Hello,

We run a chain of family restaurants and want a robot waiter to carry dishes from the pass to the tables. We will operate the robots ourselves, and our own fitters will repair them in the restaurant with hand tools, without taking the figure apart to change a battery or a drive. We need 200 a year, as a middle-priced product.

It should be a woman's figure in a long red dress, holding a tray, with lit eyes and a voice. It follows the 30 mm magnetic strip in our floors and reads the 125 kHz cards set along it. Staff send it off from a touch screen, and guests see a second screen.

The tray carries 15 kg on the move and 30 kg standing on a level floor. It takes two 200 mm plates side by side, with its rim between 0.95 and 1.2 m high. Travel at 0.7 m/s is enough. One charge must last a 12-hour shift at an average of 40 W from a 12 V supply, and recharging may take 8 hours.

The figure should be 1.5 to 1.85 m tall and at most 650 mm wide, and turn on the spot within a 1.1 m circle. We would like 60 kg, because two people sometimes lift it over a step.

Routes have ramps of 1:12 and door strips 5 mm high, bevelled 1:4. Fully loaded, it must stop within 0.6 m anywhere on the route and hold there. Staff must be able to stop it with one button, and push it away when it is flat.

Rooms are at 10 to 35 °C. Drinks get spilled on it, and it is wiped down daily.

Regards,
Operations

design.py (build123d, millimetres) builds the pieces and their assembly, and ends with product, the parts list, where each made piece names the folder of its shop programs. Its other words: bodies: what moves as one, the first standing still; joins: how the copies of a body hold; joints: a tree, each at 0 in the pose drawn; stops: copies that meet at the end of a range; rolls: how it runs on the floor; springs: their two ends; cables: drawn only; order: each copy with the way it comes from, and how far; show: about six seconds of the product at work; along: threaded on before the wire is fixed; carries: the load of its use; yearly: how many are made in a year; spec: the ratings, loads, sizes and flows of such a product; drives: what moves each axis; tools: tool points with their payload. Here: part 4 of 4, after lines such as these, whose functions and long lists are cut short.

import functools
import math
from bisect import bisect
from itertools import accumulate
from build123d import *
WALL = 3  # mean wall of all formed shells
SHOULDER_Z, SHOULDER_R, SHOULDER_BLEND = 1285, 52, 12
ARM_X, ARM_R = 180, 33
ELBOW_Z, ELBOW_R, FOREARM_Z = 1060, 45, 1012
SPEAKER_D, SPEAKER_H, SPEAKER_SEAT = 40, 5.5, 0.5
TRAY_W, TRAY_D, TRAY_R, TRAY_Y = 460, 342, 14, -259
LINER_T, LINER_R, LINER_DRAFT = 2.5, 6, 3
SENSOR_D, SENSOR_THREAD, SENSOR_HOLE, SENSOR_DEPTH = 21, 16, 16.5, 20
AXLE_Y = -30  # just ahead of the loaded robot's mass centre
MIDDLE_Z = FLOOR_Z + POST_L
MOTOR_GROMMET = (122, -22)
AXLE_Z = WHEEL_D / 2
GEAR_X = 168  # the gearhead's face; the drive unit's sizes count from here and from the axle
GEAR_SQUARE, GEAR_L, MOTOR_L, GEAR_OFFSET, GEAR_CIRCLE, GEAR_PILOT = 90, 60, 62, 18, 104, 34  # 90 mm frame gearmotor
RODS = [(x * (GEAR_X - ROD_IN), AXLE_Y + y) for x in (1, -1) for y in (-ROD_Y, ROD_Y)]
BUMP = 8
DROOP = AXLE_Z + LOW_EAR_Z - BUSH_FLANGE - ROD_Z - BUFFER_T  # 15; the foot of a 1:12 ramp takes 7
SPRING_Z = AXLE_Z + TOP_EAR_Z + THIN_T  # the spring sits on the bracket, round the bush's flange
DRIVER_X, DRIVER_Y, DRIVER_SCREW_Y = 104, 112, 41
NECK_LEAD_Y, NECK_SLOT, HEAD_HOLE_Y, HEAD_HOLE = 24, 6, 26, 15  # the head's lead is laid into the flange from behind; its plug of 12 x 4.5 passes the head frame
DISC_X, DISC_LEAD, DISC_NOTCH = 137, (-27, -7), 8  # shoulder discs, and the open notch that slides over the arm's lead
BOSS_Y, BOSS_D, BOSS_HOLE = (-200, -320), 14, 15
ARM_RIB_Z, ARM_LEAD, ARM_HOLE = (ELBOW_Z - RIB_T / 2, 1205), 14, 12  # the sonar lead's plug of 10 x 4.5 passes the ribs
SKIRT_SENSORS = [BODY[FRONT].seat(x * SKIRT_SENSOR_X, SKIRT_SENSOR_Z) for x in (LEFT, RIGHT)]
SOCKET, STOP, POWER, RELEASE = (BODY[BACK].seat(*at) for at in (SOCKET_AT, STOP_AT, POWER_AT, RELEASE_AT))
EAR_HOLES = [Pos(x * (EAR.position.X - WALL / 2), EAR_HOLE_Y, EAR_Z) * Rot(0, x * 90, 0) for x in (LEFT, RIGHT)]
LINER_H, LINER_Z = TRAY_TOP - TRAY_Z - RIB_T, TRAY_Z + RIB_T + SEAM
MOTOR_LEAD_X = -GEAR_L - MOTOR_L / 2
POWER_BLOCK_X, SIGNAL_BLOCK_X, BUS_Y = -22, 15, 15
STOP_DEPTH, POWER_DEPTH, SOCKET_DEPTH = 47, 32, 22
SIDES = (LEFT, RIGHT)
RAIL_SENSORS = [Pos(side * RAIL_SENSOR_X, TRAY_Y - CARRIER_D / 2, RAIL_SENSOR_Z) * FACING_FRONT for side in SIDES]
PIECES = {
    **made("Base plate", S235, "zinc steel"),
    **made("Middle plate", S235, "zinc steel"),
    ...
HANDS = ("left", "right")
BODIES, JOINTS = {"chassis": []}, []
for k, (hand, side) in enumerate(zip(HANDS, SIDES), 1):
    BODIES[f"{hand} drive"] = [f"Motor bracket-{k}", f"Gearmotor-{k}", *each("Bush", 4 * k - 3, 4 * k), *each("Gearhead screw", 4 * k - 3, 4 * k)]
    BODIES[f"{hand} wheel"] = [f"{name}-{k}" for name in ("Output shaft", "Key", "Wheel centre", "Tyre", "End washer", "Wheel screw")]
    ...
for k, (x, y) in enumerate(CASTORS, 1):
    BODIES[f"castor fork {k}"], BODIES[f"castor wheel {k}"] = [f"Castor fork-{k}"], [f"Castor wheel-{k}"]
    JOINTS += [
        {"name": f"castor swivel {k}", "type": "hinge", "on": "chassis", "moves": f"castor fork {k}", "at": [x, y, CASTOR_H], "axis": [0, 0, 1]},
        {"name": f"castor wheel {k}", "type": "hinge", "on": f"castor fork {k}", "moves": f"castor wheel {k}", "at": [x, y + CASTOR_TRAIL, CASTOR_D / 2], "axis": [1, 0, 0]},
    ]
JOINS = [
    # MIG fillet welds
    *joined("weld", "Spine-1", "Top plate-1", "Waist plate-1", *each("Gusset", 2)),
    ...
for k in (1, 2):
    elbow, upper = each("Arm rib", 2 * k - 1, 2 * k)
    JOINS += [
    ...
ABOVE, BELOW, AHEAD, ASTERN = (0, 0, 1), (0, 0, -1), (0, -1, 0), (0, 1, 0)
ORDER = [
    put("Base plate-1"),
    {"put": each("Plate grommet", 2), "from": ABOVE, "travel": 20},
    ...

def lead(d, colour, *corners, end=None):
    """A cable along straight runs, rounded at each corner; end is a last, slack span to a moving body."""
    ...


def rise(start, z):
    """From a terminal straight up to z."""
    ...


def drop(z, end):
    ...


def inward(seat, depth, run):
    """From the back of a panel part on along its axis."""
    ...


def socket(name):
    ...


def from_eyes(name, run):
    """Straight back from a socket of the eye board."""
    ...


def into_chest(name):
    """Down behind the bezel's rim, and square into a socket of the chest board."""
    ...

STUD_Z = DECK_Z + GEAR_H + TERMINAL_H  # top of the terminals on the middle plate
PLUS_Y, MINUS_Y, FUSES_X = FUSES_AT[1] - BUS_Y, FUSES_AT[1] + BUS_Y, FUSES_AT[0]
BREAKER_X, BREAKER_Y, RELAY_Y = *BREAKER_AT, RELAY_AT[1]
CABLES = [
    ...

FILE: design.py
    *[lead(2.2, "yellow", *inward(STOP * Pos(4 * pole, 0, 0), STOP_DEPTH, 16), *[(x - 1.25 * pole, y, z) for x, y, z in into_chest("stop")]) for pole in (1, -1)],  # stop button, in and out
    lead(3.5, "grey", *inward(POWER, POWER_DEPTH, 22), *into_chest("power")),  # power button and its lamp, 3 cores
    lead(3.5, "grey", *inward(RELEASE, POWER_DEPTH, 22), *into_chest("release")),  # release button, 2 cores
    # eye board, 5 cores
    lead(4.5, "grey", *into_chest("head")[::-1], (30, 26, 1262), (30, 26, 1300), (0, NECK_LEAD_Y, 1360), (0, NECK_LEAD_Y, 1452), (36, 12, 1478), *from_eyes("feed", 40)[::-1]),
]
for hand, side, skirt, rail, ear in zip(HANDS, SIDES, SKIRT_SENSORS, RAIL_SENSORS, EAR_HOLES):
    power, signal, grommet, hole_y = side * (DRIVER_X + POWER_BLOCK_X), side * (DRIVER_X + SIGNAL_BLOCK_X), side * MOTOR_GROMMET[0], MOTOR_GROMMET[1]
    outlet, outlet_z, inside = side * (GEAR_X + MOTOR_LEAD_X), AXLE_Z + GEAR_OFFSET + GEAR_SQUARE / 2 + 2, side * (ARM_X - ARM_LEAD)
    brake = socket(f"{hand} brake")
    # size, colour, way over the deck, place in the grommet and at the motor
    for d, colour, way, y, x in (
        (7, "black", rise((power, DRIVER_Y - 18, STUD_Z), 366), -10, -6),  # three phases
        (4, "grey", rise((signal, DRIVER_Y - 8, STUD_Z), 354), 2, 2),  # Hall sensors
        (3, "blue", [*rise(brake, 340), (brake[0], 20, 340)], 10, 7),  # brake coil, from the main board
    ):
        x = outlet + side * x
        CABLES.append(lead(d, colour, *way, (grommet, hole_y + y, way[-1][2]), (grommet, hole_y + y, 256), *drop(200, (x, AXLE_Y - 54, 184)), end=[f"{hand} drive", [x, AXLE_Y - 13, outlet_z], [0, 1, 0]]))
    CABLES += [
        lead(7, "red", *rise((side * 4, RELAY_Y - 11, STUD_Z), 368), *drop(368, (power, DRIVER_Y + 22, STUD_Z))),  # relay contact to driver
        lead(7, "black", *rise((FUSES_X + side * 20, MINUS_Y, STUD_Z), 382), *drop(382, (power, DRIVER_Y + 8, STUD_Z))),  # negative bus to driver
        lead(4, "grey", *rise(socket(f"{hand} driver"), 348), *drop(348, (signal, DRIVER_Y + 18, STUD_Z))),  # enable, speed, direction and tacho
        lead(3.5, "grey", *inward(skirt, SENSOR_DEPTH, 22), (side * 72, -124, 326), *drop(326, socket(f"{hand} sonar"))),  # skirt sonar
        # rail sonar: through the shoulder, down the arm, and out at the hand
        lead(
            3.5, "grey", *into_chest(f"{hand} sonar")[::-1], (side * 42, DISC_LEAD[0], 1245), (side * 60, DISC_LEAD[0], SHOULDER_Z + DISC_LEAD[1]), (inside, DISC_LEAD[0], SHOULDER_Z + DISC_LEAD[1]),
            (inside, -ARM_LEAD, 1238), (inside, -ARM_LEAD, 1040), (inside, -45, FOREARM_Z + 8), (inside, -110, FOREARM_Z), (inside, BOSS_Y[1], FOREARM_Z),
            (side * 135, BOSS_Y[1], FOREARM_Z), *inward(rail, SENSOR_DEPTH, 30)[::-1],
        ),
    ]
    for pole, colour in ((1, "red"), (-1, "black")):  # speaker
        way = [*from_eyes(f"{hand} speaker", 70), *inward(ear, -WALL / 2 - SPEAKER_SEAT, 40)[::-1]]
        CABLES.append(lead(1.4, colour, *[point + (side * 0.8 * pole, -0.8 * pole, 0) for point in way]))

product = {
    "name": "Restaurant waiter robot",
    "yearly": 200,
    "pieces": PIECES,
    "bodies": BODIES,
    "joins": JOINS,
    "joints": JOINTS,
    "stops": [
        stop
        for k, hand in enumerate(HANDS)
        for stop in (
            {"joint": f"{hand} springing", "at": -DROOP, "between": [f"Bush-{5 * k + 1}", f"Buffer washer-{2 * k + 1}"]},
            {"joint": f"{hand} springing", "at": BUMP, "between": [f"Bush-{5 * k + 3}", f"Guide rod-{2 * k + 1}"]},
        )
    ],
    "springs": [{"copy": f"Spring-{k}", "from": ["chassis", [x, y, MIDDLE_Z]], "to": [f"{HANDS[x < 0]} drive", [x, y, SPRING_Z]]} for k, (x, y) in enumerate(RODS, 1)],
    # 200 W at 3000 rpm is 0.64 N m; through 30:1 at 75% that is 14 N m at 100 rpm. The drivers' 30 A limit gives 20 N m; they start at 0.5 m/s2, stop at 0.8, and hold the wheels to 535 degrees a second, 0.7 m/s
    # The brakes give 4.05 N m at each wheel, 108 N in all: 1.6 times the loaded robot's pull on 1:12. They stop it from 0.7 m/s in 0.18 m, and in 0.47 m down 1:12
    # Loaded, 84 N m keep the rear castors down, and 71 with the load in the tray's front half; the hardest stop takes 61. Empty, 66 N m keep the nose down; a start up 1:12 takes 31
    "drives": [{"joint": f"{hand} wheel", "by": [f"Gearmotor-{k}", f"Output shaft-{k}"], "rated": 14, "peak": 20, "speed": 535, "brake": True} for k, hand in enumerate(HANDS, 1)],
    "rolls": {"along": list(AHEAD), "wheels": [[f"{hand} wheel", f"Tyre-{k}"] for k, hand in enumerate(HANDS, 1)] + [[f"castor wheel {k}", f"Castor wheel-{k}"] for k in range(1, 5)]},
    "tools": [{"on": "Tray liner-1", "at": [0, TRAY_Y, LINER_Z + LINER_T], "payload_kg": 15}],
    "carries": [{"on": ["Tray liner-1"], "newtons": 295}],
    # Rails
    #   battery, 12 V, 60 A: 58 Ah block, breaker, 10 mm2 to relay and fuse block; a shift of 12 h at 40 W takes 69% of it
    #   motors, 12 V, 2 x 30 A: from the breaker through the relay, 10 mm2 to each driver; J3 senses this rail, so a welded contact is found at each start
    #   control, 12 V, 1.7 A: 3 A fuse, 0.5 mm2, power button, main board with a cut-off at 11 V; feeds screens, guide sensor, relay coil and brakes, and the eyes through 0.5 A on the chest board
    #   logic, 5 V, 0.6 A: the main board's converter, limited to 1 A; feeds controller, voice module, radio, sonars and card reader
    #   charge, 14.4 V, 8 A: outside charger, socket, 10 A fuse, 1.5 mm2
    # Loads and inputs
    #   each motor: its driver, three phases of 4 mm2 and a Hall lead; the driver's enable, speed, direction and tacho at J4 and J5. There is no fan
    #   each brake, 0.25 A: its own lead from J13 or J14, apart from the motor rail, which a turning motor keeps alive; stop button, power button, breaker and a controller in reset all close it
    #   stop button: by chest board and loom (J2), in series with the relay's coil (J3), both brake coils and both drivers' enable; it needs no firmware, and the controller reads it
    #   release button: while it is held, it feeds the brakes alone from ahead of power button, cut-off and stop button, so that the robot can be pushed when off, flat or stopped
    #   skirt sonars J6 and J7, guide sensor J8, card reader J9, front screen J10, charger interlock J11: each by its own lead
    #   rail sonars, touch screen, stop, power and release buttons, eye board with speakers: each by its own lead to the chest board, and from there by the loom (J2)
    # Each lead ends in a keyed plug, a screw terminal or a covered ring lug, and a plug fits no socket of another use or voltage; only the leads are drawn
    "cables": CABLES,
    "order": ORDER,
    "show": [
        {"light": True, "seconds": 0.4},
        {"move": {"roll": 500}, "seconds": 1.4},
        {"move": {"roll": 580, **{f"{hand} springing": 5 for hand in HANDS}}, "seconds": 0.3},
        {"move": {"roll": 900, **{f"{hand} springing": 0 for hand in HANDS}}, "seconds": 1.1},
        {"light": True, "seconds": 1.2},
        {"move": {"roll": 1500}, "seconds": 1.8},
    ],
    "spec": {"size": [570, None, 1670], "grams": 60000, "volts": 12, "watts": 40, "run_hours": 12},
}
